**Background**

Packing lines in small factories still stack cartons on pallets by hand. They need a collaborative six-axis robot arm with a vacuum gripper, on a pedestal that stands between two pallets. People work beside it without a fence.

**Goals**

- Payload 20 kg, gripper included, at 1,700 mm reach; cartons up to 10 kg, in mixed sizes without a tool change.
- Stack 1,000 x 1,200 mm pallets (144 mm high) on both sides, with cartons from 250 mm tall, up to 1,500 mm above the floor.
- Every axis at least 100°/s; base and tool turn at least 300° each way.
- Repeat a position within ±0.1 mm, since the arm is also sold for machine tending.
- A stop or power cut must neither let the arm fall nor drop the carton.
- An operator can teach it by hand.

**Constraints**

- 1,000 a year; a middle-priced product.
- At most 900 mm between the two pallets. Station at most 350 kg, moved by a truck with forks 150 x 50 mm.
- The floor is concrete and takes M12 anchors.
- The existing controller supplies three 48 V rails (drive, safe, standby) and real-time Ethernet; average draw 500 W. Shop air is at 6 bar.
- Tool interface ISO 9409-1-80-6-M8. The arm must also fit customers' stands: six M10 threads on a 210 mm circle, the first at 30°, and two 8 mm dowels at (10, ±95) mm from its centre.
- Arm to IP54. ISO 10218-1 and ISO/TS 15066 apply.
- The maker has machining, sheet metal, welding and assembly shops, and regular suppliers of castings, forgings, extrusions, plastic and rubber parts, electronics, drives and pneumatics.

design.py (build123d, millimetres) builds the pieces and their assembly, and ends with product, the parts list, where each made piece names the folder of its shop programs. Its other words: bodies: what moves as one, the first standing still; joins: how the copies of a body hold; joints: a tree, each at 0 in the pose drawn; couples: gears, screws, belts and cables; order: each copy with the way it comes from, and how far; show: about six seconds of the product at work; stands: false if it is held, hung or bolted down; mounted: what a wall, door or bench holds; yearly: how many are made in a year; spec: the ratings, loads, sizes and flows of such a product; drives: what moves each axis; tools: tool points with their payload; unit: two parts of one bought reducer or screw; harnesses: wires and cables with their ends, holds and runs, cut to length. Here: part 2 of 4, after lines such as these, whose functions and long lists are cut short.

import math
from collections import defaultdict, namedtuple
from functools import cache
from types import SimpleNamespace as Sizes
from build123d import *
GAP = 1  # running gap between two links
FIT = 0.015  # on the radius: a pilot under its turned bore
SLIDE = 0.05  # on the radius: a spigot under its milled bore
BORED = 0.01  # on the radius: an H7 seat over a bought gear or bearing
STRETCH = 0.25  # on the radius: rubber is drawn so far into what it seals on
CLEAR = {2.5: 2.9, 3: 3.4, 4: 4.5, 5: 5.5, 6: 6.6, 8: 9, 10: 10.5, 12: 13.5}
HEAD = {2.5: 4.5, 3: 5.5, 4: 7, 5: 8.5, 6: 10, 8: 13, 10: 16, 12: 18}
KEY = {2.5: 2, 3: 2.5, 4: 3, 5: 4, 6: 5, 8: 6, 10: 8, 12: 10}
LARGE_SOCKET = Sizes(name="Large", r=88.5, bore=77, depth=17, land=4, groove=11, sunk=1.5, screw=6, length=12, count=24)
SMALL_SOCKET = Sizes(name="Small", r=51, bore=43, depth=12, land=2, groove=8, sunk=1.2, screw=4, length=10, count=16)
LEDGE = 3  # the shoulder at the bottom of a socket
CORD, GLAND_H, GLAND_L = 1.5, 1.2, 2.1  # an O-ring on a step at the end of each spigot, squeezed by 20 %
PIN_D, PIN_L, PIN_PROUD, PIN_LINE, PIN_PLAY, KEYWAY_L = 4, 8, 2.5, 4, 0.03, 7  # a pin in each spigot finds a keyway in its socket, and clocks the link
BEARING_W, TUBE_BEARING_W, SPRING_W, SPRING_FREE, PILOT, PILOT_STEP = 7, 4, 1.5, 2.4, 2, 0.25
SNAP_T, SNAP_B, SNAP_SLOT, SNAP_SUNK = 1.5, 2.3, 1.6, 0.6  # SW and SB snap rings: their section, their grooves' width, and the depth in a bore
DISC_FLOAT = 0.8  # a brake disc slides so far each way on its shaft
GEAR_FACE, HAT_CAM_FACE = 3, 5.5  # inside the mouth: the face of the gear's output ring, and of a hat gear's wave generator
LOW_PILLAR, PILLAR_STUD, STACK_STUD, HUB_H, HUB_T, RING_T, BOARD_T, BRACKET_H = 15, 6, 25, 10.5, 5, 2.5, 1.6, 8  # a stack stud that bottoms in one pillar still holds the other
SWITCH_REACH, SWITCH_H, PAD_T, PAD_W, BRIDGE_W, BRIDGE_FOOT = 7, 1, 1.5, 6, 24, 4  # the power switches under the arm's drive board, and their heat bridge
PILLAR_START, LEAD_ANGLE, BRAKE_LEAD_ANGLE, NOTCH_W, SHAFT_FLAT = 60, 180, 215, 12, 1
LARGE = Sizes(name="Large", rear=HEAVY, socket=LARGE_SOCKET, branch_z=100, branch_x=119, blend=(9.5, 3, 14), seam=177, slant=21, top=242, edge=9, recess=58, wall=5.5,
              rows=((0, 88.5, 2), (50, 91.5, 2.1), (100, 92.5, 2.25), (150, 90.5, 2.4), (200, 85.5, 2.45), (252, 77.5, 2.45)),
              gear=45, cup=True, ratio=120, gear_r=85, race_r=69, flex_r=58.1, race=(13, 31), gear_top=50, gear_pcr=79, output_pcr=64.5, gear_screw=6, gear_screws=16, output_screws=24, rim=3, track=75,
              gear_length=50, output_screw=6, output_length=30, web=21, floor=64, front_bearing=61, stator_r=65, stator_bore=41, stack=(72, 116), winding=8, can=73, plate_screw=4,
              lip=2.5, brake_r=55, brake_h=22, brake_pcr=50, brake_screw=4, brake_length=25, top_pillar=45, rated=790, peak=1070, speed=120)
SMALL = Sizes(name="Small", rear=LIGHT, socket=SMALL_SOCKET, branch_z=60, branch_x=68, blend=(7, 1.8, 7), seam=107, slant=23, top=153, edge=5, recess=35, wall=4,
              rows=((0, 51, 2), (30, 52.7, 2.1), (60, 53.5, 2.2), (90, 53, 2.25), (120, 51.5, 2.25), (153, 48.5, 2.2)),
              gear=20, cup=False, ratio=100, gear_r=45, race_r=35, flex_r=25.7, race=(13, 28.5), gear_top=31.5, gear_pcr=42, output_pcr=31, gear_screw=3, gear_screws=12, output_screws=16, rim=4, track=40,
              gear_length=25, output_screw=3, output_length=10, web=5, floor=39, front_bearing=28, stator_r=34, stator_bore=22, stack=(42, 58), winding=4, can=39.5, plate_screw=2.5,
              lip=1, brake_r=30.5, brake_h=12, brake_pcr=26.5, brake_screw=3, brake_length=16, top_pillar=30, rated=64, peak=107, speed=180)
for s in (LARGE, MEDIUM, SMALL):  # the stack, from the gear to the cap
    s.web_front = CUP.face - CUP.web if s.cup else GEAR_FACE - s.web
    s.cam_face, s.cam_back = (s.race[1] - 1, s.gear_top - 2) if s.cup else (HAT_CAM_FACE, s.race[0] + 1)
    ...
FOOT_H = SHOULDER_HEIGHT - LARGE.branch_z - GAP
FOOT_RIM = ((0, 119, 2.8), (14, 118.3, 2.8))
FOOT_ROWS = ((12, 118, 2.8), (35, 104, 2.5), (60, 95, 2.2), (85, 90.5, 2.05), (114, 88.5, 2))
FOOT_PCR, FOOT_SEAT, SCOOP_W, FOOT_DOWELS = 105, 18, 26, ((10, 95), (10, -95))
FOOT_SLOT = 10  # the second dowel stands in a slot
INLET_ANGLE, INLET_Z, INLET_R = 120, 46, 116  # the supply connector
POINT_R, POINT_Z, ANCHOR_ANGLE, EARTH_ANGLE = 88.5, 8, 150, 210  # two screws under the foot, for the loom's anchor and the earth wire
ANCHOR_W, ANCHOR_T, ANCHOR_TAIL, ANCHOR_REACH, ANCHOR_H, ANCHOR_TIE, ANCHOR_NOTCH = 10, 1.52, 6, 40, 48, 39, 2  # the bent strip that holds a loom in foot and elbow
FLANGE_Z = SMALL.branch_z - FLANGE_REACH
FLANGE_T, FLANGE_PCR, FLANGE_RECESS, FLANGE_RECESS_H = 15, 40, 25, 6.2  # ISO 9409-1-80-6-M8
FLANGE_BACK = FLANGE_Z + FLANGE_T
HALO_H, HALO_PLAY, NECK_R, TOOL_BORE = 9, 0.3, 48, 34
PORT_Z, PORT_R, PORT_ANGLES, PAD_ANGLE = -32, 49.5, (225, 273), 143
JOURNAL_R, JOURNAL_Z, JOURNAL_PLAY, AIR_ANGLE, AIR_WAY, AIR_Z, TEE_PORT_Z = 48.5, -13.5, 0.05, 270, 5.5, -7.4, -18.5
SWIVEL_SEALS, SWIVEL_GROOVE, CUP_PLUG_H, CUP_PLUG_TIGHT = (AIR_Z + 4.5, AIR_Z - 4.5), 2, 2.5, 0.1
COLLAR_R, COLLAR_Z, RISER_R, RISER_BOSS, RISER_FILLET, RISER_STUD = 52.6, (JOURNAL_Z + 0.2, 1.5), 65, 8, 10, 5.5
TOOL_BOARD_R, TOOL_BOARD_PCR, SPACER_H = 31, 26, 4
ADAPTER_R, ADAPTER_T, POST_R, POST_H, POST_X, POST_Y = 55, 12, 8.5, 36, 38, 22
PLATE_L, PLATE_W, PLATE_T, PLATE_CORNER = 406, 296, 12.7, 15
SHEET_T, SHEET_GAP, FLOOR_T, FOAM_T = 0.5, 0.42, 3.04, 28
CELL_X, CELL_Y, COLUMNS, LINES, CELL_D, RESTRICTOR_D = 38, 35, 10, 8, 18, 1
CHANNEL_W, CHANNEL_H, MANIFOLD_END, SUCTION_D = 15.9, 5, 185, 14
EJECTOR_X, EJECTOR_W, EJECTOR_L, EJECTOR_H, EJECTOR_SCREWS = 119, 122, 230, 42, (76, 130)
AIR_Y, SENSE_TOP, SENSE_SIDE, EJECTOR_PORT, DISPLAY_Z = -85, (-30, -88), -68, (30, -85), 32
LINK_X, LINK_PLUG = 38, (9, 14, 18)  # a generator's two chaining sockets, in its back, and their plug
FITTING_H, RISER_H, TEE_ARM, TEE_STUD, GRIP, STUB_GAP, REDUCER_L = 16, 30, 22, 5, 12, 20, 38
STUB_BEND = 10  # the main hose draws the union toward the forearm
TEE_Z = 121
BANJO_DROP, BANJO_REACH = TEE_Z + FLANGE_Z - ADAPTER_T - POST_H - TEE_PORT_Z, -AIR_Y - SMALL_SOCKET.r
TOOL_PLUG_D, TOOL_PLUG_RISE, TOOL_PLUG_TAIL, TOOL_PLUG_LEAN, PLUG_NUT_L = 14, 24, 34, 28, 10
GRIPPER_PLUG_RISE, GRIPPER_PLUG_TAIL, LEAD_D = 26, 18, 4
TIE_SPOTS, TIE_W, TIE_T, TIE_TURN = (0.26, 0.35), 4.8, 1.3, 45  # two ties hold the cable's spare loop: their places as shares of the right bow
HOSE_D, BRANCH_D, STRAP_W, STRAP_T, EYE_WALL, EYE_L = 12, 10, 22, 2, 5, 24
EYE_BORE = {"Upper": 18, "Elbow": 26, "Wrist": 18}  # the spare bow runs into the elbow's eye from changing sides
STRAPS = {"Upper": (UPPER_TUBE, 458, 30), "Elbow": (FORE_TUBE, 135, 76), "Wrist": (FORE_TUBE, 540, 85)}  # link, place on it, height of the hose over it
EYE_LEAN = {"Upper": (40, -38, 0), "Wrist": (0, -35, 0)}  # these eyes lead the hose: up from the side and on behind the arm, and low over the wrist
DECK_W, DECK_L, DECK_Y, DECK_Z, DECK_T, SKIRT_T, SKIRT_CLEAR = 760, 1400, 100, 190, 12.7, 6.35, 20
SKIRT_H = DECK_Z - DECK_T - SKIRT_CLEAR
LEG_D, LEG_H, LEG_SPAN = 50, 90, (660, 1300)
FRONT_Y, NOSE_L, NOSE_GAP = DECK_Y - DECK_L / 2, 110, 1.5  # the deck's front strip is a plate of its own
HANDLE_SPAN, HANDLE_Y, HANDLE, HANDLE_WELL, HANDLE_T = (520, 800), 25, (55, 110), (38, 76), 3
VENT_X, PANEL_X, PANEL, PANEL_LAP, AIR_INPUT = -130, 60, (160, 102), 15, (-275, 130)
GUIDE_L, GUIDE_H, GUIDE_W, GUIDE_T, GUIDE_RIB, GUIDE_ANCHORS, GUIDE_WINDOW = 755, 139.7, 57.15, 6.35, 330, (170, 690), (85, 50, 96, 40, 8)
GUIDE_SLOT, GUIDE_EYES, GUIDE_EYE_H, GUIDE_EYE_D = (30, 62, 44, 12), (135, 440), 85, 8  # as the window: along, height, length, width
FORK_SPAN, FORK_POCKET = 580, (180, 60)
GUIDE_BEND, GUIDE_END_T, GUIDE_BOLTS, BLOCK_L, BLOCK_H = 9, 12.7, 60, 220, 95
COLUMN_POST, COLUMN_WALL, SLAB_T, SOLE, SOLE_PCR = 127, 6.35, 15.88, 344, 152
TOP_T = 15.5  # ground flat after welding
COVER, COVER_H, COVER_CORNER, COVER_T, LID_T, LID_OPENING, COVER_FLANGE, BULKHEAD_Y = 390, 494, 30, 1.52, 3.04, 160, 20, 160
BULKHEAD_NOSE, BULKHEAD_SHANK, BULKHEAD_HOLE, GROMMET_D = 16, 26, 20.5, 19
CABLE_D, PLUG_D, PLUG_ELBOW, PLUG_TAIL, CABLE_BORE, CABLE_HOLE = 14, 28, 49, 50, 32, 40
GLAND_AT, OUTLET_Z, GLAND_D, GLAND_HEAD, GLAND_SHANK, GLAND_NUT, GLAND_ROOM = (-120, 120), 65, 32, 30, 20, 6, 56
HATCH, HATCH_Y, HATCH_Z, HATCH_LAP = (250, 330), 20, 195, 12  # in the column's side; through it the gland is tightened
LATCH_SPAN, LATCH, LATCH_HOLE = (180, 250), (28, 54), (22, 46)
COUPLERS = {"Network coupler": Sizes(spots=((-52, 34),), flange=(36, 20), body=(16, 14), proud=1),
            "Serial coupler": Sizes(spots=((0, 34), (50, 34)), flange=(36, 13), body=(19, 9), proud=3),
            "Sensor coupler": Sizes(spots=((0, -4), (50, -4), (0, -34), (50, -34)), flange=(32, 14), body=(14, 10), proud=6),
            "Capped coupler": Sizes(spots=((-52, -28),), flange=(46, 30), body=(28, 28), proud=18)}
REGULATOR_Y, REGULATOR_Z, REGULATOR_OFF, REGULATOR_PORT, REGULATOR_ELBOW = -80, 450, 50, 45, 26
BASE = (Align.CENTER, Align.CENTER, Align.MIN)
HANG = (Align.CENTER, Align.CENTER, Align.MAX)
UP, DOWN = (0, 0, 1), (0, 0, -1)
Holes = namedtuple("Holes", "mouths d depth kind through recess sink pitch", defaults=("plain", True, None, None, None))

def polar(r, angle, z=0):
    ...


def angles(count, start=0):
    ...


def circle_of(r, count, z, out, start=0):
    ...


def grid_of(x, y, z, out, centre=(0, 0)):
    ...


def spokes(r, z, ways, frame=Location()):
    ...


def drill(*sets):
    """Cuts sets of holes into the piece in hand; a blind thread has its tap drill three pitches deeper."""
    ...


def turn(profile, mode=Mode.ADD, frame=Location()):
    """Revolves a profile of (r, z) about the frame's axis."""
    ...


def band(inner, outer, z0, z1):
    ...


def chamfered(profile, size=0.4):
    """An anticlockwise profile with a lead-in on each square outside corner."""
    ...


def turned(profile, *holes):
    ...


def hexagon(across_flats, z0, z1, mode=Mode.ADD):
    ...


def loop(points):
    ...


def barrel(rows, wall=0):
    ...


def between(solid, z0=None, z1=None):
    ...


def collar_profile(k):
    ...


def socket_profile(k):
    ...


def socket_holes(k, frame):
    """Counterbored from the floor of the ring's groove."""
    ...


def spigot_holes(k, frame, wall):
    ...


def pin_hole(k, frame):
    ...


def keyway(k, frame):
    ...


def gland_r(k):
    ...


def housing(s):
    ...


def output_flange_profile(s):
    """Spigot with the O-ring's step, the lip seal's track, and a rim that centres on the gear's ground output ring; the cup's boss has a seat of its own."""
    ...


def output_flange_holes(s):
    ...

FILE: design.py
def brake_disc(s):
    """It floats on the shaft's flat, so that the armature clamps both its faces."""
    e, z = s.rear, s.plate_top
    with BuildPart() as piece:
        turn(band(0, e.tail + 3, z + 0.5, s.hub_z - DISC_FLOAT))
        turn(band(0, s.brake_pcr - 4, z + 2.1, z + 4.6))
        with BuildSketch(Plane.XY.offset(z)):
            Circle(e.tail)
            with Locations((e.tail - SHAFT_FLAT + 0.03, 0)):
                Rectangle(5, 30, align=(Align.MIN, Align.CENTER), mode=Mode.SUBTRACT)
        extrude(amount=30, mode=Mode.SUBTRACT)
        turn(band(0, e.tail + 0.3, z, z + 0.8), Mode.SUBTRACT)
    return piece.part


def lip_seal(shaft, seat, w):
    return turned([(seat - 1.2, 0), (seat + 0.1, 0), (seat + 0.1, w), (shaft + 0.6, w), (shaft - STRETCH, 0.4 * w), (shaft - STRETCH, 0.2 * w),
                   (shaft + 1.5, 0.2 * w), (shaft + 1.8, w - 1.2), (seat - 1.2, w - 1.2)])


def snap_ring(inner, gap):
    with BuildPart() as piece:
        turn(band(inner, inner + SNAP_B, 0, SNAP_T))
        with Locations((inner, 0, 0)):
            Box(4 * SNAP_B, gap, 4 * SNAP_T, mode=Mode.SUBTRACT)
    return piece.part


def wave_spring(e):
    rise = (SPRING_W - e.strip) / 2
    rims = [loop([polar(r, a, rise + (rise + 0.15) * math.sin(math.radians(e.waves * a))) for a in angles(8 * e.waves)]) for r in (e.seat - 2.5, e.seat - 0.3)]
    with BuildPart() as piece:
        add(Solid.extrude(Shell.make_loft(rims, ruled=True).face(), (0, 0, e.strip)))
    return piece.part


def make_gap_pad():
    with BuildPart() as piece:
        Box(BRIDGE_W - 2, PAD_W, PAD_T, align=BASE)
    return piece.part


def pillar_threads(length):
    """The low pillar has a stud below; the others are tapped at both ends."""
    return Holes([Plane.XY.offset(length)] + [Plane((0, 0, 0), z_dir=DOWN)] * (length != LOW_PILLAR), 3, 8, "tap")


def pillar(length):
    with BuildPart() as piece:
        hexagon(5.5, 0, length)
        if length == LOW_PILLAR:
            Cylinder(1.5, PILLAR_STUD, align=HANG)
        drill(pillar_threads(length))
    return piece.part


def cap_screw(d, length):
    with BuildPart() as piece:
        turn([(0, -length), (0.4 * d, -length), (d / 2, 0.1 * d - length), (d / 2, 0), (HEAD[d] / 2, 0), (HEAD[d] / 2, 0.9 * d), (HEAD[d] / 2 - 0.1 * d, d), (0, d)])
        hexagon(KEY[d], 0.45 * d, d, Mode.SUBTRACT)
    return piece.part


def countersunk_screw(d, length):
    with BuildPart() as piece:
        turn([(0, -length), (d / 2, -length), (d / 2, -0.62 * d), (1.12 * d, 0), (0, 0)])
        hexagon(2 * d / 3, -0.45 * d, 0, Mode.SUBTRACT)
    return piece.part


def set_screw(d, length):
    with BuildPart() as piece:
        turn(chamfered(band(0, d / 2, -length, 0), 0.35))
        hexagon(d / 2, -1.6, 0, Mode.SUBTRACT)
    return piece.part


def nut(d, across_flats, height):
    with BuildPart() as piece:
        hexagon(across_flats, 0, height)
        Hole(d / 2)
    return piece.part


# ================================================================ links
def spigot_wall(k):
    return 2 * k.screw + 1


def tube_ends(t):
    """The frames of the two sockets that a link goes into."""
    return Pos(0, 0, t.rows[0][0]), Pos(0, 0, t.rows[-1][0]) * Rot(180, 0, 0)


def tube_r(t, z):
    line = Edge.make_spline([(r, 0, height) for height, r in t.rows])
    return line.split(Plane.XY.offset(z), Keep.TOP).vertices().sort_by(Axis.Z)[0].X


def spindle(rows):
    """A solid of revolution through rows of (z, r)."""
    (z0, r0), (z1, r1) = rows[0], rows[-1]
    with BuildPart() as solid:
        with BuildSketch(Plane.XZ):
            with BuildLine():
                Spline([(r, z) for z, r in rows])
                Polyline((r0, z0), (0, z0), (0, z1), (r1, z1))
            make_face()
        revolve()
    return solid.part


def tube_room(t):
    """The wall thickens at each end to carry the spigot."""
    run = 30
    z0, z1 = t.rows[0][0] + run, t.rows[-1][0] - run
    rows = [(z, tube_r(t, z) - t.wall) for z in (z0 + (z1 - z0) * i / 8 for i in range(9))]
    with BuildPart() as room:
        add(spindle(rows))
        for k, frame, (_, r) in zip(t.ends, tube_ends(t), (rows[0], rows[-1])):
            turn([(0, -k.depth), (k.bore - spigot_wall(k), -k.depth), (k.bore - spigot_wall(k), 4), (r, run), (0, run)], frame=frame)
    return room.part


def tube_holes(t):
    return [holes for k, frame in zip(t.ends, tube_ends(t)) for holes in (spigot_holes(k, frame, spigot_wall(k)), pin_hole(k, frame))]


def link_tube(t):
    with BuildPart() as piece:
        add(spindle(t.rows))
        for k, frame in zip(t.ends, tube_ends(t)):
            end, step = 0.5 - k.depth, GLAND_L - k.depth
            turn([(0, end), (gland_r(k) - 0.3, end), (gland_r(k), end + 0.3), (gland_r(k), step), (k.bore - SLIDE, step), (k.bore - SLIDE, 0), (0, 0)], frame=frame)
        add(tube_room(t), mode=Mode.SUBTRACT)
        drill(*tube_holes(t))
    return piece.part


# ================================================================ foot
FOOT_TOP = Pos(0, 0, FOOT_H)
BOLT_ANGLES = angles(6, 30)


def foot_outside():
    with BuildPart() as outside:
        add(barrel(FOOT_RIM))
        add(between(barrel(FOOT_ROWS), 13))
        with BuildSketch(Plane.XY.offset(10)):  # pad for the connector
            with Locations(polar(INLET_R - 15, INLET_ANGLE)):
                RectangleRounded(35, 40, 4, rotation=INLET_ANGLE)
        extrude(amount=INLET_Z + 8, taper=2)
        with BuildSketch(Plane.XY.offset(FOOT_SEAT)):  # scoops for the bolts
            with PolarLocations(FOOT_PCR + 22, 6, BOLT_ANGLES[0]):
                SlotCenterToCenter(36, SCOOP_W)
        extrude(amount=85, taper=-1.5, mode=Mode.SUBTRACT)
        turn(collar_profile(LARGE_SOCKET), frame=FOOT_TOP)
    return outside.part


def foot_room():
    narrow = LARGE_SOCKET.bore - LEDGE
    with BuildPart() as room:
        add(barrel(((-2, 108, 2.8), (35, 94, 2.5), (60, 86.5, 2.2), (96, 81, 2))))
        with BuildSketch(Plane.XY.offset(-3)):  # a column under each bolt
            with PolarLocations(FOOT_PCR + 15, 6, BOLT_ANGLES[0]):
                SlotCenterToCenter(30, 42)
        extrude(amount=100, taper=-2, mode=Mode.SUBTRACT)
        turn([(0, 95), (narrow + 4, 95), (narrow, FOOT_H - LARGE_SOCKET.depth), (narrow - 1, FOOT_H + 4), (0, FOOT_H + 4)])
    return room.part


def foot_holes():
    return (Holes(circle_of(FOOT_PCR, 6, 0, DOWN, BOLT_ANGLES[0]), CLEAR[10], FOOT_SEAT),
            Holes([Plane((*FOOT_DOWELS[0], 0), z_dir=DOWN)], 8 + PIN_PLAY, 10, "ream", False),
            socket_holes(LARGE_SOCKET, FOOT_TOP),
            Holes(spokes(INLET_R + 2, INLET_Z, [INLET_ANGLE]), 20, 29, "tap", recess=(30, 2), pitch=1.5),
            Holes([Plane(polar(POINT_R, a), z_dir=DOWN) for a in (ANCHOR_ANGLE, EARTH_ANGLE)], 4, POINT_Z + 10, "tap", False, recess=(20, POINT_Z)))


def make_foot():
    dowel = foot_holes()[1]
    with BuildPart() as piece:
        add(foot_outside())
        add(foot_room(), mode=Mode.SUBTRACT)
        turn(socket_profile(LARGE_SOCKET), Mode.SUBTRACT, FOOT_TOP)
        keyway(LARGE_SOCKET, FOOT_TOP)
        drill(*foot_holes())
        with BuildSketch():
            with Locations(FOOT_DOWELS[1]):
                SlotOverall(FOOT_SLOT, dowel.d, rotation=90)
        extrude(amount=dowel.depth, mode=Mode.SUBTRACT)
    return piece.part


def make_loom_anchor():
    """Screwed on at its origin; the cable tie lies in the two notches of its tongue."""
    t = ANCHOR_T
    with BuildPart() as piece:
        with BuildSketch(Plane.XZ) as side:
            Polygon((-ANCHOR_TAIL, -t), (ANCHOR_REACH + t, -t), (ANCHOR_REACH + t, ANCHOR_H), (ANCHOR_REACH, ANCHOR_H), (ANCHOR_REACH, 0), (-ANCHOR_TAIL, 0), align=None)
            for corner, radius in (((ANCHOR_REACH + t, -t), 2 * t), ((ANCHOR_REACH, 0), t)):
                fillet(side.vertices().sort_by_distance(corner)[0], radius)
        extrude(amount=ANCHOR_W / 2, both=True)
        Hole(CLEAR[4] / 2)
        with BuildSketch(Plane.YZ.offset(ANCHOR_REACH)):
            with Locations((0, ANCHOR_TIE)), GridLocations(ANCHOR_W, 0, 2, 1):
                Circle(ANCHOR_NOTCH)
        extrude(amount=t, mode=Mode.SUBTRACT)
    return piece.part


def panel_socket(thread, depth, across_flats, nose_d, nose):
    """A round connector that screws into a wall; its hexagon bears on z = 0."""
    with BuildPart() as piece:
        Cylinder(thread / 2, depth, align=HANG)
        hexagon(across_flats, 0, thread / 4)
        Cylinder(nose_d / 2, nose, align=BASE)
        drill(Holes([Plane.XY.offset(nose)], 0.75 * nose_d, nose / 2))
    return piece.part


def make_supply_plug():
    """An angled M23 plug: its coupling nut lies over the socket's nose, and the cable leaves along -x."""
    r = PLUG_D / 2
    with BuildPart() as piece:
        turn(chamfered([(11.5, 14), (r, 14), (r, 32), (r - 1.5, 32), (r - 1.5, PLUG_ELBOW + r), (0, PLUG_ELBOW + r), (0, 26), (11.5, 26)], 1))
        turn(chamfered([(0, 0), (r - 3, 0), (r - 3, PLUG_TAIL - 16), (r - 1, PLUG_TAIL - 16), (r - 1, PLUG_TAIL), (0, PLUG_TAIL)], 0.8), frame=Pos(0, 0, PLUG_ELBOW) * Rot(0, -90, 0))
    return piece.part


# ================================================================ tool end
def tool_body_profile():
    """It is the output flange of J6: web, rim and the lip seal's track as on the other joints, then the swivel's journal, the barrel, and the neck for the light ring."""
    s, neck, rim = SMALL, FLANGE_BACK + HALO_H, GEAR_FACE + SMALL.rim
    r, bore, pilot = s.socket.r, s.rear.tube + 1, s.race_r + BORED
    return chamfered([(bore, s.web_front), (TOOL_BORE, s.web_front), (TOOL_BORE, FLANGE_BACK), (NECK_R, FLANGE_BACK), (NECK_R, neck), (r, neck), (r, JOURNAL_Z),
                      (JOURNAL_R, JOURNAL_Z), (JOURNAL_R, -GAP), (s.track, -GAP), (s.track, rim), (pilot, rim), (pilot, GEAR_FACE), (bore, GEAR_FACE)])


def swivel_grooves():
    """The air's channel and the two O-rings' grooves, each as floor, from z, to z."""
    cuts = (AIR_WAY, AIR_Z, AIR_WAY), *((GLAND_H, z, SWIVEL_GROOVE) for z in SWIVEL_SEALS)
    return [(JOURNAL_R - depth, z - width / 2, z + width / 2) for depth, z, width in cuts]


def air_drillings():
    """Down through the channel's floor, and in from the tee's port."""
    return (Holes([Plane(polar(JOURNAL_R - AIR_WAY, AIR_ANGLE, -GAP))], AIR_WAY, 1 - GAP - TEE_PORT_Z, through=False),
            Holes(spokes(SMALL_SOCKET.r, TEE_PORT_Z, [AIR_ANGLE]), 8, TEE_STUD + 3, "tap", False, pitch=1))


def tool_body_holes():
    wall = SMALL_SOCKET.r - TOOL_BORE + 1
    return (Holes(flange_screws(FLANGE_BACK), 5, 11, "tap", False),
            Holes([flange_pin(DOWN)], PIN_D + PIN_PLAY, PIN_L / 2 + 1, "ream", False),
            output_flange_holes(SMALL)[0], *air_drillings(),
            Holes(spokes(SMALL_SOCKET.r, PORT_Z, PORT_ANGLES), 10, wall, "tap", recess=(17, SMALL_SOCKET.r - PORT_R), pitch=0.75),
            Holes(spokes(SMALL_SOCKET.r, PORT_Z, [PAD_ANGLE]), 10, wall),
            Holes(spokes(NECK_R, FLANGE_BACK + 5.5, angles(6)), 5, NECK_R - TOOL_BORE + 0.5))  # windows for the light


def make_tool_body():
    with BuildPart() as piece:
        turn(tool_body_profile())
        for floor, low, high in swivel_grooves():
            turn(band(floor, JOURNAL_R + 1, low, high), Mode.SUBTRACT)
        drill(*tool_body_holes())
    return piece.part


def air_collar_profile():
    """The turned disc: its bore runs on the O-rings, and its lip goes over the housing's mouth."""
    (low, high), bore, lip, rim = COLLAR_Z, JOURNAL_R + JOURNAL_PLAY, SMALL_SOCKET.r + 0.3, RISER_R + RISER_BOSS + 1
    return [(bore + 0.4, low), (rim - 0.4, low), (rim, low + 0.4), (rim, high - 0.4), (rim - 0.4, high), (lip, high), (lip, 0), (bore, 0), (bore, low + 0.7)]


def air_collar_outline():
    """A ring, with the boss for the riser along +x."""
    with BuildSketch() as outline:
        Circle(COLLAR_R)
        SlotCenterPoint((COLLAR_R, 0), (RISER_R, 0), 2 * RISER_BOSS)
        fillet(outline.vertices().filter_by_position(Axis.X, COLLAR_R - 2, COLLAR_R), RISER_FILLET)
    return outline.sketch


def air_collar_holes():
    top, reach = COLLAR_Z[1], RISER_R + RISER_BOSS
    return Holes([Plane((RISER_R, 0, top))], 10, RISER_STUD + 1.5, "tap", False, pitch=1), Holes(spokes(reach, AIR_Z, [0]), AIR_WAY, reach - JOURNAL_R + 1)


def make_air_collar():
    outline = air_collar_outline()
    with BuildPart() as piece:
        turn(air_collar_profile())
        extrude(outline, 1 - COLLAR_Z[0], both=True, mode=Mode.INTERSECT)
        drill(*air_collar_holes())
    return piece.part


def make_swivel_seal():
    with BuildPart() as piece:
        Torus(JOURNAL_R + (JOURNAL_PLAY - GLAND_H) / 2, CORD / 2)
    return piece.part


def make_cup_plug():
    """It is pressed into the open end of a drilling."""
    r = (AIR_WAY + CUP_PLUG_TIGHT) / 2
    return turned([(0, -CUP_PLUG_H), (r - 0.3, -CUP_PLUG_H), (r, 0.3 - CUP_PLUG_H), (r, 0), (r - 0.5, 0), (r - 0.5, 0.5 - CUP_PLUG_H), (0, 0.5 - CUP_PLUG_H)])


def flange_screws(z):
    return [Plane(polar(FLANGE_PCR + 1, a, z), z_dir=DOWN) for a in (30, 150, 210, 270, 330)]


def flange_pin(out):
    return Plane(polar(FLANGE_PCR + 1, 75, FLANGE_BACK), z_dir=out)


def tool_flange_profile():
    pilot = FLANGE_BACK + 2.5
    return chamfered([(0, FLANGE_Z + FLANGE_RECESS_H), (FLANGE_RECESS, FLANGE_Z + FLANGE_RECESS_H), (FLANGE_RECESS, FLANGE_Z), (50, FLANGE_Z), (50, FLANGE_BACK),
                      (TOOL_BORE - FIT, FLANGE_BACK), (TOOL_BORE - FIT, pilot), (TOOL_BORE - 2, pilot), (TOOL_BORE - 2, FLANGE_BACK), (0, FLANGE_BACK)])


def tool_flange_holes():
    return (Holes(circle_of(FLANGE_PCR, 6, FLANGE_Z, DOWN), 8, FLANGE_T, "tap"),
            Holes(circle_of(FLANGE_PCR, 1, FLANGE_Z, DOWN, 90), 8, 9, "ream", False),
            Holes(flange_screws(FLANGE_Z), CLEAR[5], FLANGE_T, recess=(9.5, 8)),
            Holes(circle_of(TOOL_BOARD_PCR, 3, FLANGE_BACK, UP, 30), 2.5, 5, "tap", False),
            Holes([flange_pin(UP)], PIN_D, PIN_L / 2 + 0.5, "ream", False))


def make_tool_light_ring():
    return turned([(NECK_R + 0.25, 0), (SMALL_SOCKET.r + 0.2, 0), (SMALL_SOCKET.r + 0.05, HALO_H - HALO_PLAY), (NECK_R + 0.1, HALO_H - HALO_PLAY)])


def make_tie_mount():
    """A cable tie passes under its bridge; its back lies on the tool body's bore."""
    with BuildPart() as piece:
        with Locations((TOOL_BORE, 0, 0)):
            Box(4.5, 9.5, 9.5, align=(Align.MAX, Align.CENTER, Align.CENTER))
        with Locations((TOOL_BORE - 2.4, 0, 0)):
            Box(1.8, 4, 10, mode=Mode.SUBTRACT)
        with Locations((TOOL_BORE - 4, 0, -4), (TOOL_BORE - 4, 0, 4)):
            Box(5, 10, 4, mode=Mode.SUBTRACT)
        Cylinder(TOOL_BORE, 10, mode=Mode.INTERSECT)
    return piece.part


def make_button_pad():
    """Hand-guiding keys, on the tool body's curve."""
    r = SMALL_SOCKET.r
    with BuildPart() as piece:
        with BuildSketch(Plane.YZ):
            RectangleRounded(32, 36, 8)
        extrude(amount=r + 10)
        turn(band(r, r + 3, -20, 20), Mode.INTERSECT)
        with Locations(*spokes(r + 2, 7, [0])):
            Cylinder(7, 3, align=BASE)
        with Locations(*spokes(r + 2, -9, [-8, 8])):
            Cylinder(4.5, 2.5, align=BASE)
    return piece.part


def angled_plug(d, rise, length):
    """A moulded M8 plug: up its axis from z = 0, then along +x."""
    with BuildPart() as piece:
        turn(chamfered(band(0, d / 2, 0, rise + d / 2 + 1), 1.5))
        Cylinder(3, 2.5, align=HANG)
        turn([(0, 0), (d / 2 - 0.5, 0), (d / 2 - 0.5, length / 2), (d / 3, length), (0, length)], frame=Pos(0, 0, rise) * Rot(0, 90, 0))
    return piece.part


def make_tool_plug():
    """An angled M8 plug with a stout boot: up its axis from z = 0 through the nut, then along +x."""
    r, rise, tail = TOOL_PLUG_D / 2, TOOL_PLUG_RISE, TOOL_PLUG_TAIL
    with BuildPart() as piece:
        with BuildSketch(Plane.XY.offset(rise)) as boot:
            Polygon((-r, 0), (tail, 0), (tail, r - 2.5), (tail / 2, r), (-r, r), align=None)
            fillet(boot.vertices().group_by(Axis.X)[0].sort_by(Axis.Y)[-1], r - 2)
            fillet(boot.vertices().group_by(Axis.X)[-1].sort_by(Axis.Y)[-1], 1.5)
        revolve(axis=Axis((0, 0, rise), (1, 0, 0)))
        turn([(0, -2.5), (3, -2.5), (3, 0), (4, 0), (4, PLUG_NUT_L), (5, PLUG_NUT_L), (5, rise), (0, rise)])
    return piece.part


def make_plug_nut():
    with BuildPart() as piece:
        turn(chamfered(band(0, 5.5, 0, PLUG_NUT_L), 0.6))
        hexagon(11.5, PLUG_NUT_L - 4, PLUG_NUT_L - 1)
        Hole(4)
    return piece.part


def make_blanking_cap():
    """It is pushed into an M8 socket that has no plug."""
    return turned(chamfered([(0, -2.5), (3.03, -2.5), (3.03, 0), (5, 0), (5, 2.5), (0, 2.5)], 0.6))


# ================================================================ gripper
def adapter_profile():
    """Its pilot fits the tool flange's 50 H7 recess."""
    return chamfered([(12.5, -ADAPTER_T), (ADAPTER_R - 2.5, -ADAPTER_T), (ADAPTER_R, 6 - ADAPTER_T), (ADAPTER_R, 0), (FLANGE_RECESS - FIT, 0), (FLANGE_RECESS - FIT, 4), (12.5, 4)])


def post_spots(z, out):
    return grid_of(2 * POST_X, 2 * POST_Y, z, out)


def adapter_screws(z):
    return [Plane(polar(FLANGE_PCR, a, z), z_dir=DOWN) for a in (60, 120, 240, 300)]


def adapter_holes():
    return (Holes(adapter_screws(-ADAPTER_T), CLEAR[8], ADAPTER_T, recess=(14, 8)),
            Holes(post_spots(0, UP), CLEAR[6], ADAPTER_T, recess=(11, 7)),
            Holes(circle_of(FLANGE_PCR, 1, 0, UP, 90), 8.03, ADAPTER_T, "ream"))


def post_profile():
    return chamfered(band(0, POST_R, 0, POST_H))


def post_holes():
    return Holes([Plane.XY.offset(POST_H)], 6, 13, "tap", False), Holes([Plane((0, 0, 0), z_dir=DOWN)], 6, 13, "tap", False)


def cells(z, out):
    return [Plane(spot.position + Vector(0, 0, z), z_dir=out) for spot in GridLocations(CELL_X, CELL_Y, COLUMNS, LINES).local_locations]


def floor_screws(z):
    """Round the rim, and between the two zones."""
    x, y = PLATE_L / 2 - 9, PLATE_W / 2 - 8
    spots = [(i * 2 * CELL_X, k * y) for k in (-1, 1) for i in (-2, -1, 0, 1, 2)] + [(i * x, k * 2 * CELL_Y) for i in (-1, 0, 1) for k in (-1, 1)]
    return [Plane((*spot, z), z_dir=DOWN) for spot in spots]


def channels():
    """Two zones: in each, a channel over every column of cells, and a manifold across them."""
    reach = CELL_Y * (LINES - 1) / 2
    columns = [CELL_X * (i - (COLUMNS - 1) / 2) for i in range(COLUMNS)]
    return [((x, -reach), (x, reach)) for x in columns] + [((side * CELL_X / 2, 0), (side * MANIFOLD_END, 0)) for side in (-1, 1)]


def gripper_plate_holes():
    middles = (-EJECTOR_X, EJECTOR_X)
    return (Holes(post_spots(-PLATE_T, DOWN), CLEAR[6], PLATE_T, recess=(11, 7)),
            Holes(floor_screws(-PLATE_T), 3, 8, "tap", False),
            Holes([Plane((x, 0, 0)) for x in middles], SUCTION_D, PLATE_T - CHANNEL_H),
            Holes([Plane((x + SENSE_SIDE, 0, 0)) for x in middles], 5, PLATE_T - CHANNEL_H, "tap"),
            Holes([spot for x in middles for spot in grid_of(*EJECTOR_SCREWS, 0, UP, (x, 0))], 5, PLATE_T, "tap"))


def gripper_layer(thickness, *holes):
    """A layer of the gripper, hanging from z = 0."""
    with BuildPart() as piece:
        with BuildSketch():
            RectangleRounded(PLATE_L, PLATE_W, PLATE_CORNER)
        extrude(amount=-thickness)
        drill(*holes)
    return piece.part


def make_gripper_plate():
    with BuildPart() as piece:
        add(gripper_layer(PLATE_T, *gripper_plate_holes()))
        with BuildSketch(Plane.XY.offset(-PLATE_T)):
            for a, b in channels():
                SlotCenterPoint((Vector(a) + Vector(b)) / 2, b, CHANNEL_W)
        extrude(amount=CHANNEL_H, mode=Mode.SUBTRACT)
    return piece.part


def post_ways(thickness):
    """The posts' screws pass gasket, floor and foam on the lands between the channels: the sealed pad goes on and off as one"""
    return Holes(post_spots(0, UP), 11, thickness)


def make_floor_gasket():
    return gripper_layer(SHEET_T, Holes(cells(0, UP), 8, SHEET_T), Holes(floor_screws(-SHEET_T), 4, SHEET_T), post_ways(SHEET_T))


def gripper_floor_holes():
    return Holes(cells(-FLOOR_T, DOWN), RESTRICTOR_D, FLOOR_T), Holes(floor_screws(-FLOOR_T), CLEAR[3], FLOOR_T, sink=6.72)


def foam_key_holes():
    """The floor's screws come out through the foam"""
    return Holes(floor_screws(-FOAM_T), 7, FOAM_T)


def make_foam_pad():
    return gripper_layer(FOAM_T, Holes(cells(0, UP), CELL_D, FOAM_T), foam_key_holes(), post_ways(FOAM_T))


def ejector_threads():
    return Holes([Plane((0, AIR_Y, EJECTOR_H))], 12, 10, "tap", pitch=1.5), Holes([Plane((*SENSE_TOP, EJECTOR_H))], 5, 7, "tap")


def link_sockets():
    """In and out. A generator takes supply, valve signal and pressure signal at its top socket or its in socket; the out socket hands on the supply and the second pair of signals."""
    return [Plane((side * LINK_X, EJECTOR_L / 2, EJECTOR_H / 2), x_dir=(side, 0, 0), z_dir=(0, 1, 0)) for side in (1, -1)]

def make_vacuum_generator():
    """Its valve is open without power: it sucks until 24 V tells it to let go."""
    with BuildPart() as piece:
        with BuildSketch():
            RectangleRounded(EJECTOR_W, EJECTOR_L, 15)
        extrude(amount=EJECTOR_H)
        fillet(piece.edges().group_by(Axis.Z)[-1], 2.5)
        with BuildSketch(Plane.XZ.offset(EJECTOR_L / 2)):  # window for the pressure switch
            with Locations((0, DISPLAY_Z)):
                RectangleRounded(48, 12, 3)
        extrude(amount=-8, mode=Mode.SUBTRACT)
        drill(*ejector_threads(),
              Holes(grid_of(*EJECTOR_SCREWS, EJECTOR_H, UP), CLEAR[5], EJECTOR_H, recess=(9.5, 12)),
              Holes([Plane((*EJECTOR_PORT, EJECTOR_H)), *link_sockets()], 6, 4),  # M8 sockets
              Holes([Plane((0, AIR_Y, EJECTOR_H))], 8, EJECTOR_H / 2),  # air in
              Holes([Plane((0, EJECTOR_L / 2, EJECTOR_H / 2), z_dir=(0, 1, 0))], 16, EJECTOR_L / 2 - AIR_Y + 6),  # nozzle bore and exhaust
              Holes([Plane((0, 0, 0), z_dir=DOWN)], SUCTION_D, EJECTOR_H / 2))
        turn(band(10, 12.7, 0, 1.55), Mode.SUBTRACT)  # O-ring groove
    return piece.part


def make_pressure_switch():
    with BuildPart() as piece:
        with BuildSketch(Plane.XY.offset(-8)):
            RectangleRounded(48, 12, 3)
        extrude(amount=9)
        with Locations((3, 0, 0)):
            Box(22, 8, 1, align=BASE, mode=Mode.SUBTRACT)
        with Locations((-19, 0, 1), (-13, 0, 1), (19, 0, 1)):
            Cylinder(2, 0.6, align=BASE)
    return piece.part


def make_display():
    with BuildPart() as piece:
        with Locations((3, 0, 0)):
            Box(22, 8, 0.8, align=BASE)
    return piece.part


def make_port_seal():
    with BuildPart() as piece:
        Torus(11, 1)
    return piece.part


def push_in(d, mouth, frame=Location()):
    """The body of a push-in fitting with its release collar, from z = 0 to its mouth."""
    r = d / 2 + 4
    turn([(0, 0), (r, 0), (r, mouth - 4), (r - 2, mouth - 4), (r - 2, mouth - 2), (r, mouth - 2), (r, mouth), (0, mouth)], frame=frame)


def hose_seat(d, mouth, back, frame=Location()):
    return Holes([Plane(frame * Pos(0, 0, mouth))], 0.65 * BRANCH_D, mouth - back, recess=None if d == HOSE_D else (d, GRIP))


def make_inlet_fitting():
    with BuildPart() as piece:
        Cylinder(6, 8, align=HANG)
        push_in(BRANCH_D, FITTING_H)
        hexagon(19, 0, 8)
        drill(hose_seat(BRANCH_D, FITTING_H, -8))
    return piece.part


def make_riser_fitting():
    with BuildPart() as piece:
        Cylinder(5, RISER_STUD, align=HANG)
        hexagon(16, 0, 6)
        push_in(BRANCH_D, RISER_H - 6, Pos(0, 0, 6))
        with Locations(Plane.YZ), Locations((-10.5, 18), (10.5, 18)):  # fixing eyes
            Cylinder(5, 8)
            Cylinder(2, 8, mode=Mode.SUBTRACT)
        drill(hose_seat(BRANCH_D, RISER_H, -RISER_STUD))
    return piece.part


BANJO = Pos(0, BANJO_REACH, -BANJO_DROP) * Rot(90, 0, 0)  # where the tee's stud enters the tool body


def make_tee():
    """Its run lies along x. The banjo under it, and the hollow stud behind"""
    arms = (Rot(0, 90, 0), Rot(0, -90, 0))
    with BuildPart() as piece:
        Box(20, 19, 19)
        fillet(piece.edges(), 4)
        for frame in arms:
            push_in(BRANCH_D, TEE_ARM - 8, frame * Pos(0, 0, 8))
        Cylinder(5, BANJO_DROP, align=HANG)
        turn(band(0, 4, -TEE_STUD, BANJO_REACH), frame=BANJO)
        turn(chamfered(band(0, 6, BANJO_REACH - 7, BANJO_REACH + 7), 1), frame=BANJO)
        drill(*(hose_seat(BRANCH_D, TEE_ARM, 3, frame) for frame in arms), Holes([Plane.XY], 6, BANJO_DROP + 3),
              Holes([Plane(BANJO).offset(BANJO_REACH)], AIR_WAY, BANJO_REACH + TEE_STUD))
        Box(8, 8, 8, mode=Mode.SUBTRACT)
    return piece.part


def make_reducing_union():
    """Its upper half turns freely, so that the wrist doesn't twist the hose."""
    ends = ((HOSE_D, Location()), (BRANCH_D, Rot(180, 0, 0)))
    with BuildPart() as piece:
        for d, frame in ends:
            push_in(d, REDUCER_L / 2, frame)
        drill(*(hose_seat(d, REDUCER_L / 2, 0, frame) for d, frame in ends))
    return piece.part


def bow():
    """From the tee's mouth down to a generator's fitting."""
    drop = TEE_Z - EJECTOR_H - FITTING_H
    return Edge.make_bezier((TEE_ARM, 0, 0), (TEE_ARM + 42, 0, 0), (EJECTOR_X, 0, 30 - drop), (EJECTOR_X, 0, -drop))


def make_branch_hose():
    with BuildPart() as piece:
        with BuildLine():
            Line((TEE_ARM - GRIP, 0), bow() @ 0)
            add(bow())
            Line(bow() @ 1, bow() @ 1 - Vector(0, 0, GRIP))
        with BuildSketch(Plane.YZ.offset(TEE_ARM - GRIP)):
            Circle(BRANCH_D / 2)
            Circle(0.65 * BRANCH_D / 2, mode=Mode.SUBTRACT)
        sweep()
    return piece.part


def stub_way():
    """From the floor of the riser fitting's seat to that of the union's."""
    with BuildLine(Plane.YZ) as way_up:
        Line((0, -GRIP), (0, 0))
        arc = JernArc((0, 0), (0, 1), STUB_GAP / math.radians(STUB_BEND), STUB_BEND)
        PolarLine(arc @ 1, GRIP, direction=arc % 1)
    return way_up.wire()


def make_stub_hose():
    path = stub_way()
    with BuildPart() as piece:
        with BuildSketch(Plane.XY.offset(-GRIP)):
            Circle(BRANCH_D / 2)
            Circle(0.65 * BRANCH_D / 2, mode=Mode.SUBTRACT)
        sweep(path=path)
    return piece.part


def make_cable_tie():
    """Drawn tight round the hose, which lies along z, and the cable beside it at +x; its head and cut tail stand on top."""
    hose, lead = BRANCH_D / 2, LEAD_D / 2
    slope = math.degrees(math.acos((hose - lead) / (hose + lead)))
    with BuildPart() as piece:
        with BuildSketch():
            with Locations(Rot(0, 0, TIE_TURN) * Pos(0, hose + 2.5)):
                RectangleRounded(8, 5, 1)
                Rectangle(TIE_T, 7, align=(Align.CENTER, Align.MIN))
            for wall, mode in ((TIE_T, Mode.ADD), (0, Mode.SUBTRACT)):
                side = [polar(hose + wall, slope), polar(lead + wall, slope) + Vector(hose + lead, 0)]
                Circle(hose + wall, mode=mode)
                Polygon(*((p.X, -p.Y) for p in side), *((p.X, p.Y) for p in side[::-1]), align=None, mode=mode)
                with Locations((hose + lead, 0)):
                    Circle(lead + wall, mode=mode)
        extrude(amount=TIE_W / 2, both=True)
    return piece.part


def make_sensing_elbow():
    with BuildPart() as piece:
        Cylinder(2.5, 5, align=HANG)
        hexagon(8, 0, 5)
        turn(chamfered(band(0, 3.8, 4, 14)))
        turn(chamfered(band(0, 4.5, -5, 16)), frame=Pos(0, 0, 14) * Rot(0, 90, 0))
        drill(Holes([Plane((0, 0, -5), z_dir=DOWN)], 2, 19), Holes([Plane((16, 0, 14), z_dir=(1, 0, 0))], 2.5, 18))
    return piece.part


def make_air_inlet():
    """A bulkhead union. The shop's air enters by one in the front skirt, rises through the deck to the filter regulator, and leaves the column by its lid."""
    with BuildPart() as piece:
        Cylinder(10, BULKHEAD_SHANK, align=HANG)
        push_in(HOSE_D, BULKHEAD_NOSE)
        hexagon(24, 0, 5)
        drill(hose_seat(HOSE_D, BULKHEAD_NOSE, -BULKHEAD_SHANK))
    return piece.part


def regulator_screws(x):
    return [Plane((x, side * 30, 40), z_dir=(-1, 0, 0)) for side in (-1, 1)]


REGULATOR_PORTS = Pos(0, -REGULATOR_PORT, 0) * Rot(180, 0, 0), Pos(0, REGULATOR_PORT, 0) * Rot(0, 90, 0)


def make_filter_regulator():
    """Body, knob, bowl, gauge, two push-in elbows, and the bracket toward +x."""
    with BuildPart() as piece:
        Box(50, 54, 44)
        fillet(piece.edges().filter_by(Axis.Z), 6)
        turn([(0, -105), (5, -105), (5, -92), (14, -88), (20, -78), (20, 30), (17, 32), (17, 62), (14, 66), (0, 66)])
        turn([(0, 0), (7, 0), (7, 30), (21, 30), (21, 48), (19, 48), (19, 46), (0, 46)], frame=Rot(0, -90, 0))
        Cylinder(8, 2 * REGULATOR_PORT, rotation=(90, 0, 0))
        for port in REGULATOR_PORTS:
            push_in(HOSE_D, REGULATOR_ELBOW + 10, port * Pos(0, 0, -10))
        Box(REGULATOR_OFF, 40, 12, align=(Align.MIN, Align.CENTER, Align.MIN))
        with BuildSketch(Plane.YZ.offset(REGULATOR_OFF)):
            Polygon((-20, 0), (20, 0), (38, 30), (38, 48), (-38, 48), (-38, 30), align=None)
        extrude(amount=-2)
        drill(Holes(regulator_screws(REGULATOR_OFF - 2), CLEAR[6], 2), *(hose_seat(HOSE_D, REGULATOR_ELBOW, -4, port) for port in REGULATOR_PORTS))
        Cylinder(3, 2 * REGULATOR_PORT, rotation=(90, 0, 0), mode=Mode.SUBTRACT)
    return piece.part


def grommet(bore_d, hole, wall):
    """Its tapered lip goes through the hole."""
    bore, neck = bore_d / 2, hole / 2
    return turned(chamfered([(bore, -2.5), (neck + 3, -2.5), (neck + 3, 0), (neck, 0), (neck, wall), (neck + 1.5, wall), (neck, wall + 2.5), (bore, wall + 2.5)], 0.8))


def strap_profile(name, inner, outer):
    t, z, _ = STRAPS[name]
    low, high = tube_r(t, z - STRAP_W / 2), tube_r(t, z + STRAP_W / 2)
    return [(low + inner, -STRAP_W / 2), (low + outer, -STRAP_W / 2), (high + outer, STRAP_W / 2), (high + inner, STRAP_W / 2)]


def hose_reach(name):
    t, z, height = STRAPS[name]
    return tube_r(t, z) + height


def strap(name):
    with BuildPart() as piece:
        turn(strap_profile(name, 0, STRAP_T))
        with Locations(*spokes(tube_r(*STRAPS[name][:2]) + 1.5, 0, [62])):  # buckle
            Box(STRAP_W + 4, 8, 3.5, align=BASE)
    return piece.part


def hose_holder(name):
    """Saddle, stem and a flared eye, through which the hose slides."""
    reach, bore, half = hose_reach(name), EYE_BORE[name] / 2, EYE_L / 2
    eye = Pos(reach, 0, 0) * Rot(*EYE_LEAN.get(name, (0, 0, 0)))
    with BuildPart() as piece:
        Box(reach - STRAPS[name][2] + 8, 30, STRAP_W - 2, align=(Align.MIN, Align.CENTER, Align.CENTER))
        Box(reach, 9, 12, align=(Align.MIN, Align.CENTER, Align.CENTER))
        with Locations(eye):
            Cylinder(bore + EYE_WALL, EYE_L)
            Box(10, 2 * (bore + EYE_WALL + 4), 12)
        turn([(0, -half), (bore + 3.5, -half), (bore, -3), (bore, 3), (bore + 3.5, half), (0, half)], Mode.SUBTRACT, eye)
        turn([(0, -STRAP_W / 2), *strap_profile(name, 0, STRAP_T)[1:3], (0, STRAP_W / 2)], Mode.SUBTRACT)
    return piece.part


# ================================================================ pedestal
def cover_screws(z, halves=(0,)):
    edge = (COVER + COVER_FLANGE) / 2
    return [Plane(Rot(0, 0, a) * Pos(x, y, z)) for a in halves for x, y in ((edge, 80), (100, edge), (-100, edge), (-edge, 80))]


def handle_spots(z):
    return [Pos(spot.origin) for spot in grid_of(*HANDLE_SPAN, z, UP, (0, HANDLE_Y))]


def handle_screws(frame):
    return [Plane(frame * Pos(0, side * (HANDLE[1] + HANDLE_WELL[1]) / 4, 0)) for side in (-1, 1)]


def deck_holes():
    return (Holes(circle_of(SOLE_PCR, 8, DECK_T, UP, 22.5), 12, DECK_T, "tap"), Holes(cover_screws(DECK_T, (0, 180)), 6, DECK_T, "tap"),
            Holes([seat for spot in handle_spots(DECK_T) for seat in handle_screws(spot)], 4, DECK_T, "tap"))


def make_deck():
    with BuildPart() as piece:
        with BuildSketch():
            with Locations((0, FRONT_Y + DECK_L)):
                Rectangle(DECK_W, DECK_L - NOSE_L - NOSE_GAP, align=(Align.CENTER, Align.MAX))
            with Locations(*handle_spots(0)):
                RectangleRounded(HANDLE_WELL[0] + 1, HANDLE_WELL[1] + 1, 5, mode=Mode.SUBTRACT)
            with Locations((-COVER / 2 - REGULATOR_OFF, REGULATOR_Y - REGULATOR_PORT)):
                Circle(BULKHEAD_HOLE / 2, mode=Mode.SUBTRACT)
            with Locations(GLAND_AT):
                Circle((GLAND_D + 0.5) / 2, mode=Mode.SUBTRACT)
        extrude(amount=DECK_T)
        drill(*deck_holes())
    return piece.part


def make_cable_gland():
    with BuildPart() as piece:
        Cylinder(GLAND_D / 2, GLAND_SHANK, align=HANG)
        turn(chamfered(band(0, GLAND_D / 2 + 1, 0, GLAND_HEAD), 3))
        hexagon(36, 0, 6)
        hexagon(36, GLAND_HEAD - 14, GLAND_HEAD - 4)
        Hole(CABLE_D / 2)
    return piece.part


def make_deck_nose():
    with BuildPart() as piece:
        Box(DECK_W, NOSE_L, DECK_T, align=(Align.CENTER, Align.MIN, Align.MIN))
    return piece.part


def make_flush_handle():
    """A dished pull with a bar across its well."""
    with BuildPart() as piece:
        with BuildSketch():
            RectangleRounded(*HANDLE, 3)
        extrude(amount=HANDLE_T)
        chamfer(piece.edges().group_by(Axis.Z)[-1], 1)
        with BuildSketch():
            RectangleRounded(*HANDLE_WELL, 5)
        extrude(amount=-20)
        with BuildSketch(Plane.XY.offset(HANDLE_T)):
            RectangleRounded(HANDLE_WELL[0] - 3, HANDLE_WELL[1] - 3, 3.5)
        extrude(amount=-21.5, mode=Mode.SUBTRACT)
        Box(8, HANDLE_WELL[1], HANDLE_T, align=BASE)
        drill(Holes(handle_screws(Pos(0, 0, HANDLE_T)), CLEAR[4], HANDLE_T, sink=8.96))
    return piece.part


def make_side_skirt():
    with BuildPart() as piece:
        with BuildSketch():
            Rectangle(DECK_L - 2 * SKIRT_T, SKIRT_H, align=(Align.CENTER, Align.MIN))
            with GridLocations(FORK_SPAN, 0, 2, 1):  # a truck's forks go in here
                RectangleRounded(FORK_POCKET[0], 2 * FORK_POCKET[1], 10, mode=Mode.SUBTRACT)
        extrude(amount=SKIRT_T)
    return piece.part


def vented_skirt():
    with BuildPart() as piece:
        with BuildSketch():
            Rectangle(DECK_W, SKIRT_H, align=(Align.CENTER, Align.MIN))
            with GridLocations(LEG_SPAN[0] - 70, 0, 2, 1):  # a spanner reaches the feet here
                RectangleRounded(150, 150, 10, mode=Mode.SUBTRACT)
            with Locations((VENT_X, SKIRT_H / 2)), GridLocations(0, 14, 1, 9):  # vents
                SlotOverall(125, 7, mode=Mode.SUBTRACT)
        extrude(amount=SKIRT_T)
    return piece.part


def make_end_skirt():
    with BuildPart() as piece:
        add(vented_skirt())
        drill(Holes([Plane((-GLAND_AT[0], OUTLET_Z - SKIRT_CLEAR, SKIRT_T))], GLAND_D + 0.5, SKIRT_T))
    return piece.part


def panel_screws(z):
    return grid_of(PANEL[0] + PANEL_LAP, PANEL[1] + PANEL_LAP, z, DOWN, (PANEL_X, SKIRT_H / 2))


def front_skirt_holes():
    return Holes(panel_screws(0), 4, SKIRT_T, "tap")


def make_front_skirt():
    with BuildPart() as piece:
        add(vented_skirt())
        with BuildSketch():
            with Locations((PANEL_X, SKIRT_H / 2)):
                RectangleRounded(*PANEL, 4)
            with Locations((LEG_SPAN[0] / 2 - 80, 0)):  # the way in for the mains cord
                RectangleRounded(60, 264, 6)
            with Locations((AIR_INPUT[0], AIR_INPUT[1] - SKIRT_CLEAR)):
                Circle(BULKHEAD_HOLE / 2)
        extrude(amount=SKIRT_T, mode=Mode.SUBTRACT)
        drill(front_skirt_holes())
    return piece.part


def coupler_spots(c):
    """On the service panel's back."""
    return [Pos(PANEL_X + x, SKIRT_H / 2 + y, -LID_T) for x, y in c.spots]


def coupler_screws(c, frame=Location()):
    return [Plane(frame * Pos(side * (c.flange[0] / 2 - 4), 0, 0)) for side in (-1, 1)]


def coupler_threads(c):
    return Holes(coupler_screws(c), 3, 5, "tap")


def coupler_outline(c, play=0):
    w, h = c.body
    with BuildSketch() as outline:
        Circle(w / 2 + play) if w == h else RectangleRounded(w + 2 * play, h + 2 * play, 1.5)
    return outline.sketch


def coupler(c):
    with BuildPart() as piece:
        with BuildSketch():
            RectangleRounded(*c.flange, 3)
        extrude(amount=-5)
        extrude(Pos(0, 0, -20) * coupler_outline(c), 20 + LID_T + c.proud)
        if c.body[0] != c.body[1]:
            extrude(Pos(0, 0, LID_T + c.proud) * coupler_outline(c, -1.2), -6, mode=Mode.SUBTRACT)
        drill(coupler_threads(c))
    return piece.part


def service_screws():
    return [seat.offset(LID_T) for c in COUPLERS.values() for spot in coupler_spots(c) for seat in coupler_screws(c, spot)]


def make_service_panel():
    with BuildPart() as piece:
        with BuildSketch():
            with Locations((PANEL_X, SKIRT_H / 2)):
                RectangleRounded(PANEL[0] + 2 * PANEL_LAP, PANEL[1] + 2 * PANEL_LAP, 4)
        extrude(amount=-LID_T)
        for c in COUPLERS.values():
            for spot in coupler_spots(c):
                extrude(spot * coupler_outline(c, 0.25), LID_T, mode=Mode.SUBTRACT)
        drill(Holes(panel_screws(-LID_T), CLEAR[4], LID_T), Holes(service_screws(), CLEAR[3], LID_T))
    return piece.part


# A guide lies along z, with its back on y = 0 and its flanges toward +y; the plates across it share that frame.
def guide_holes():
    """The floor is drilled through both flanges."""
    return Holes([Plane((side * GUIDE_H / 2, (GUIDE_W + GUIDE_T + GUIDE_BEND) / 2, z), z_dir=(side, 0, 0)) for z in GUIDE_ANCHORS for side in (-1, 1)], 14, GUIDE_T)


def guide_openings(hand):
    """In the guide's back, as (x, z): the window that the pallet sensor looks through, the slot for its lead, and two holes."""
    def spot(along, height):
        return hand * (height - GUIDE_H / 2), along

    with BuildSketch() as outline:
        with Locations(spot(*GUIDE_WINDOW[:2])):
            RectangleRounded(*GUIDE_WINDOW[2:], rotation=90)
        with Locations(spot(*GUIDE_SLOT[:2])):
            SlotOverall(*GUIDE_SLOT[2:], rotation=90)
        with Locations(*(spot(along, GUIDE_EYE_H) for along in GUIDE_EYES)):
            Circle(GUIDE_EYE_D / 2)
    return outline.sketch


def pallet_guide(hand):
    with BuildPart() as piece:
        with BuildSketch() as outline:
            Rectangle(GUIDE_H, GUIDE_W, align=(Align.CENTER, Align.MIN))
            with Locations((0, GUIDE_T)):
                Rectangle(GUIDE_H - 2 * GUIDE_T, GUIDE_W, align=(Align.CENTER, Align.MIN), mode=Mode.SUBTRACT)
            for level, radius in ((1, GUIDE_BEND), (0, GUIDE_BEND + GUIDE_T)):
                fillet(outline.vertices().group_by(Axis.Y)[level], radius)
        extrude(amount=GUIDE_L)
        extrude(Plane.XZ * guide_openings(hand), GUIDE_T, dir=(0, 1, 0), mode=Mode.SUBTRACT)
        drill(guide_holes())
    return piece.part


def make_left_pallet_guide():
    return pallet_guide(-1)


def make_right_pallet_guide():
    return pallet_guide(1)


def make_guide_rib():
    with BuildPart() as piece:
        with BuildSketch() as outline:
            with Locations((0, GUIDE_T)):
                Rectangle(GUIDE_H - 2 * GUIDE_T - 0.6, GUIDE_W - GUIDE_T, align=(Align.CENTER, Align.MIN))
            chamfer(outline.vertices().group_by(Axis.Y)[0], 6)  # clear of the channel's bends
        extrude(amount=GUIDE_T)
    return piece.part


def make_guide_end():
    """Its slots let the guide down to the floor once the frame is level."""
    with BuildPart() as piece:
        with BuildSketch():
            Rectangle(GUIDE_H, GUIDE_W, align=(Align.CENTER, Align.MIN))
            with Locations((0, GUIDE_W / 2)), GridLocations(GUIDE_BOLTS, 0, 2, 1):
                SlotCenterToCenter(12, CLEAR[12], mode=Mode.SUBTRACT)
        extrude(amount=GUIDE_END_T)
    return piece.part


def guide_block_holes():
    return Holes([Plane((side * GUIDE_BOLTS / 2, GUIDE_W / 2, SLAB_T)) for side in (-1, 1)], 12, SLAB_T, "tap")


def make_guide_block():
    """On the side skirt: it carries a guide, and is the pallet's side stop."""
    with BuildPart() as piece:
        with Locations((0, GUIDE_W - SKIRT_T)):
            Box(BLOCK_H, BLOCK_L, SLAB_T, align=(Align.CENTER, Align.MAX, Align.MIN))
        drill(guide_block_holes())
    return piece.part


def box_section(size, wall, length):
    with BuildPart() as piece:
        with BuildSketch():
            RectangleRounded(size, size, 2 * wall)
            RectangleRounded(size - 2 * wall, size - 2 * wall, wall, mode=Mode.SUBTRACT)
        extrude(amount=length)
    return piece.part


def leg_profile():
    return chamfered(band(0, LEG_D / 2, 0, LEG_H), 1)


def leg_holes():
    return Holes([Plane((0, 0, 0), z_dir=DOWN)], 20, 55, "tap", False)


def make_levelling_foot():
    with BuildPart() as piece:
        turn([(0, 0), (40, 0), (40, 18), (36, 22), (10, 24), (10, 125), (0, 125)])
        hexagon(30, 22, 40)
    return piece.part


def make_sole_plate():
    with BuildPart() as piece:
        with BuildSketch():
            RectangleRounded(SOLE, SOLE, 40)
            with PolarLocations(SOLE_PCR, 8, 22.5):
                Circle(CLEAR[12] / 2, mode=Mode.SUBTRACT)
            Circle(40, mode=Mode.SUBTRACT)
            with Locations(GLAND_AT):
                Circle(GLAND_ROOM / 2, mode=Mode.SUBTRACT)
        extrude(amount=SLAB_T)
    return piece.part


def top_plate_holes():
    return Holes(circle_of(FOOT_PCR, 6, TOP_T, UP, BOLT_ANGLES[0]), 10, TOP_T, "tap"), Holes([Plane((x, y, TOP_T)) for x, y in FOOT_DOWELS], 8, TOP_T, "ream")


def make_top_plate():
    with BuildPart() as piece:
        with BuildSketch():
            RectangleRounded(2 * FOOT_RIM[0][1], 2 * FOOT_RIM[0][1], 88)
        extrude(amount=TOP_T)
        drill(*top_plate_holes())
    return piece.part


def half_frame(outside, corner, opening, opening_corner, height, *holes):
    """The half, on +y, of a rounded square with a rounded square opening."""
    with BuildPart() as piece:
        with BuildSketch():
            RectangleRounded(outside, outside, corner)
            RectangleRounded(opening, opening, opening_corner, mode=Mode.SUBTRACT)
            Rectangle(outside, outside, align=(Align.CENTER, Align.MAX), mode=Mode.SUBTRACT)
        extrude(amount=height)
        drill(*holes)
    return piece.part


def hatch_opening():
    with BuildSketch() as outline:
        RectangleRounded(HATCH[0] - 2 * HATCH_LAP, HATCH[1] - 2 * HATCH_LAP, 5)
    return outline.sketch


def half_shell(side):
    """The hatch's opening lies across the seam: in the rear half on its side at +x, in the front half at -x."""
    with BuildPart() as piece:
        add(half_frame(COVER, COVER_CORNER, COVER - 2 * COVER_T, COVER_CORNER - COVER_T, COVER_H))
        extrude(Pos(side * COVER / 2, side * HATCH_Y, HATCH_Z) * (Plane.YZ * hatch_opening()), COVER_T, both=True, mode=Mode.SUBTRACT)
    return piece.part


def make_column_shell():
    return half_shell(1)


def latch_spots(z):
    """Each bolt points to the nearer edge."""
    return [Pos(spot.origin) * Rot(0, 0, 0 if spot.origin.Y > 0 else 180) for spot in grid_of(*LATCH_SPAN, z, UP)]


def make_hatch():
    with BuildPart() as piece:
        with BuildSketch():
            RectangleRounded(*HATCH, 5)
            with Locations(*latch_spots(0)):
                RectangleRounded(*LATCH_HOLE, 1, mode=Mode.SUBTRACT)
        extrude(amount=COVER_T)
    return piece.part


def make_slide_latch():
    """Its body snaps into the hatch and centres it in the opening; its sprung bolt has a ramp, and shoots behind the shell."""
    edge, wall = (HATCH[1] - LATCH_SPAN[1]) / 2 - HATCH_LAP, -2 * COVER_T
    with BuildPart() as piece:
        with BuildSketch():
            RectangleRounded(*LATCH, 3)
        extrude(amount=2)
        with BuildSketch():
            RectangleRounded(*LATCH_HOLE, 1)
        extrude(amount=-12)
        with Locations((0, 0, -COVER_T)):  # barbs
            Box(LATCH_HOLE[0] + 1, 16, 2, align=HANG)
        with BuildSketch(Plane.YZ):
            Polygon((0, -12), (edge - 0.3, -12), (edge + 4, wall - 1), (edge + 4, wall), (edge - 0.3, wall), (edge - 0.3, -COVER_T), (0, -COVER_T), align=None)
        extrude(amount=8, both=True)
        with Locations((0, -3, 2)):  # for the finger
            Box(14, 26, 10, align=HANG, mode=Mode.SUBTRACT)
    return piece.part


def front_shell_holes():
    """For the filter regulator's screws and its hose."""
    frame = (Rot(0, 0, 180) * Pos(0, 0, DECK_Z + LID_T)).inverse() * REGULATOR
    return (Holes([Plane(frame * seat.location) for seat in regulator_screws(REGULATOR_OFF)], CLEAR[6], COVER_T),
            Holes([Plane(frame * Pos(REGULATOR_OFF, REGULATOR_PORT, 0) * Rot(0, -90, 0))], GROMMET_D, COVER_T))


def make_front_shell():
    with BuildPart() as piece:
        add(half_shell(-1))
        drill(*front_shell_holes())
    return piece.part


def make_column_flange():
    return half_frame(COVER + 2 * COVER_FLANGE, COVER_CORNER + COVER_FLANGE, COVER - 16, COVER_CORNER - 8, LID_T, Holes(cover_screws(LID_T), CLEAR[6], LID_T))


def make_front_lid():
    return half_frame(COVER, COVER_CORNER, LID_OPENING, 10, LID_T)


def make_rear_lid():
    return half_frame(COVER, COVER_CORNER, LID_OPENING, 10, LID_T, Holes([Plane((0, BULKHEAD_Y, LID_T))], BULKHEAD_HOLE, LID_T),
                      Holes([Plane(polar(INLET_R + PLUG_ELBOW, INLET_ANGLE, LID_T))], CABLE_HOLE, LID_T))


# ================================================================ the pieces that come in sizes
def round_board(r, hole, pcr, start, screw_hole, flat=None):
    with BuildPart() as piece:
        with BuildSketch():
            Circle(r)
            if hole:
                Circle(hole, mode=Mode.SUBTRACT)
            if flat:  # the cables pass here
                with Locations((flat, 0)):
                    Rectangle(r, 2 * r, align=(Align.MIN, Align.CENTER), mode=Mode.SUBTRACT)
            with PolarLocations(pcr, 3, start):
                Circle(screw_hole / 2, mode=Mode.SUBTRACT)
        extrude(amount=BOARD_T)
    return piece.part


def make_large_housing():
    return housing(LARGE)


def make_large_output_flange():
    return turned(output_flange_profile(LARGE), *output_flange_holes(LARGE))
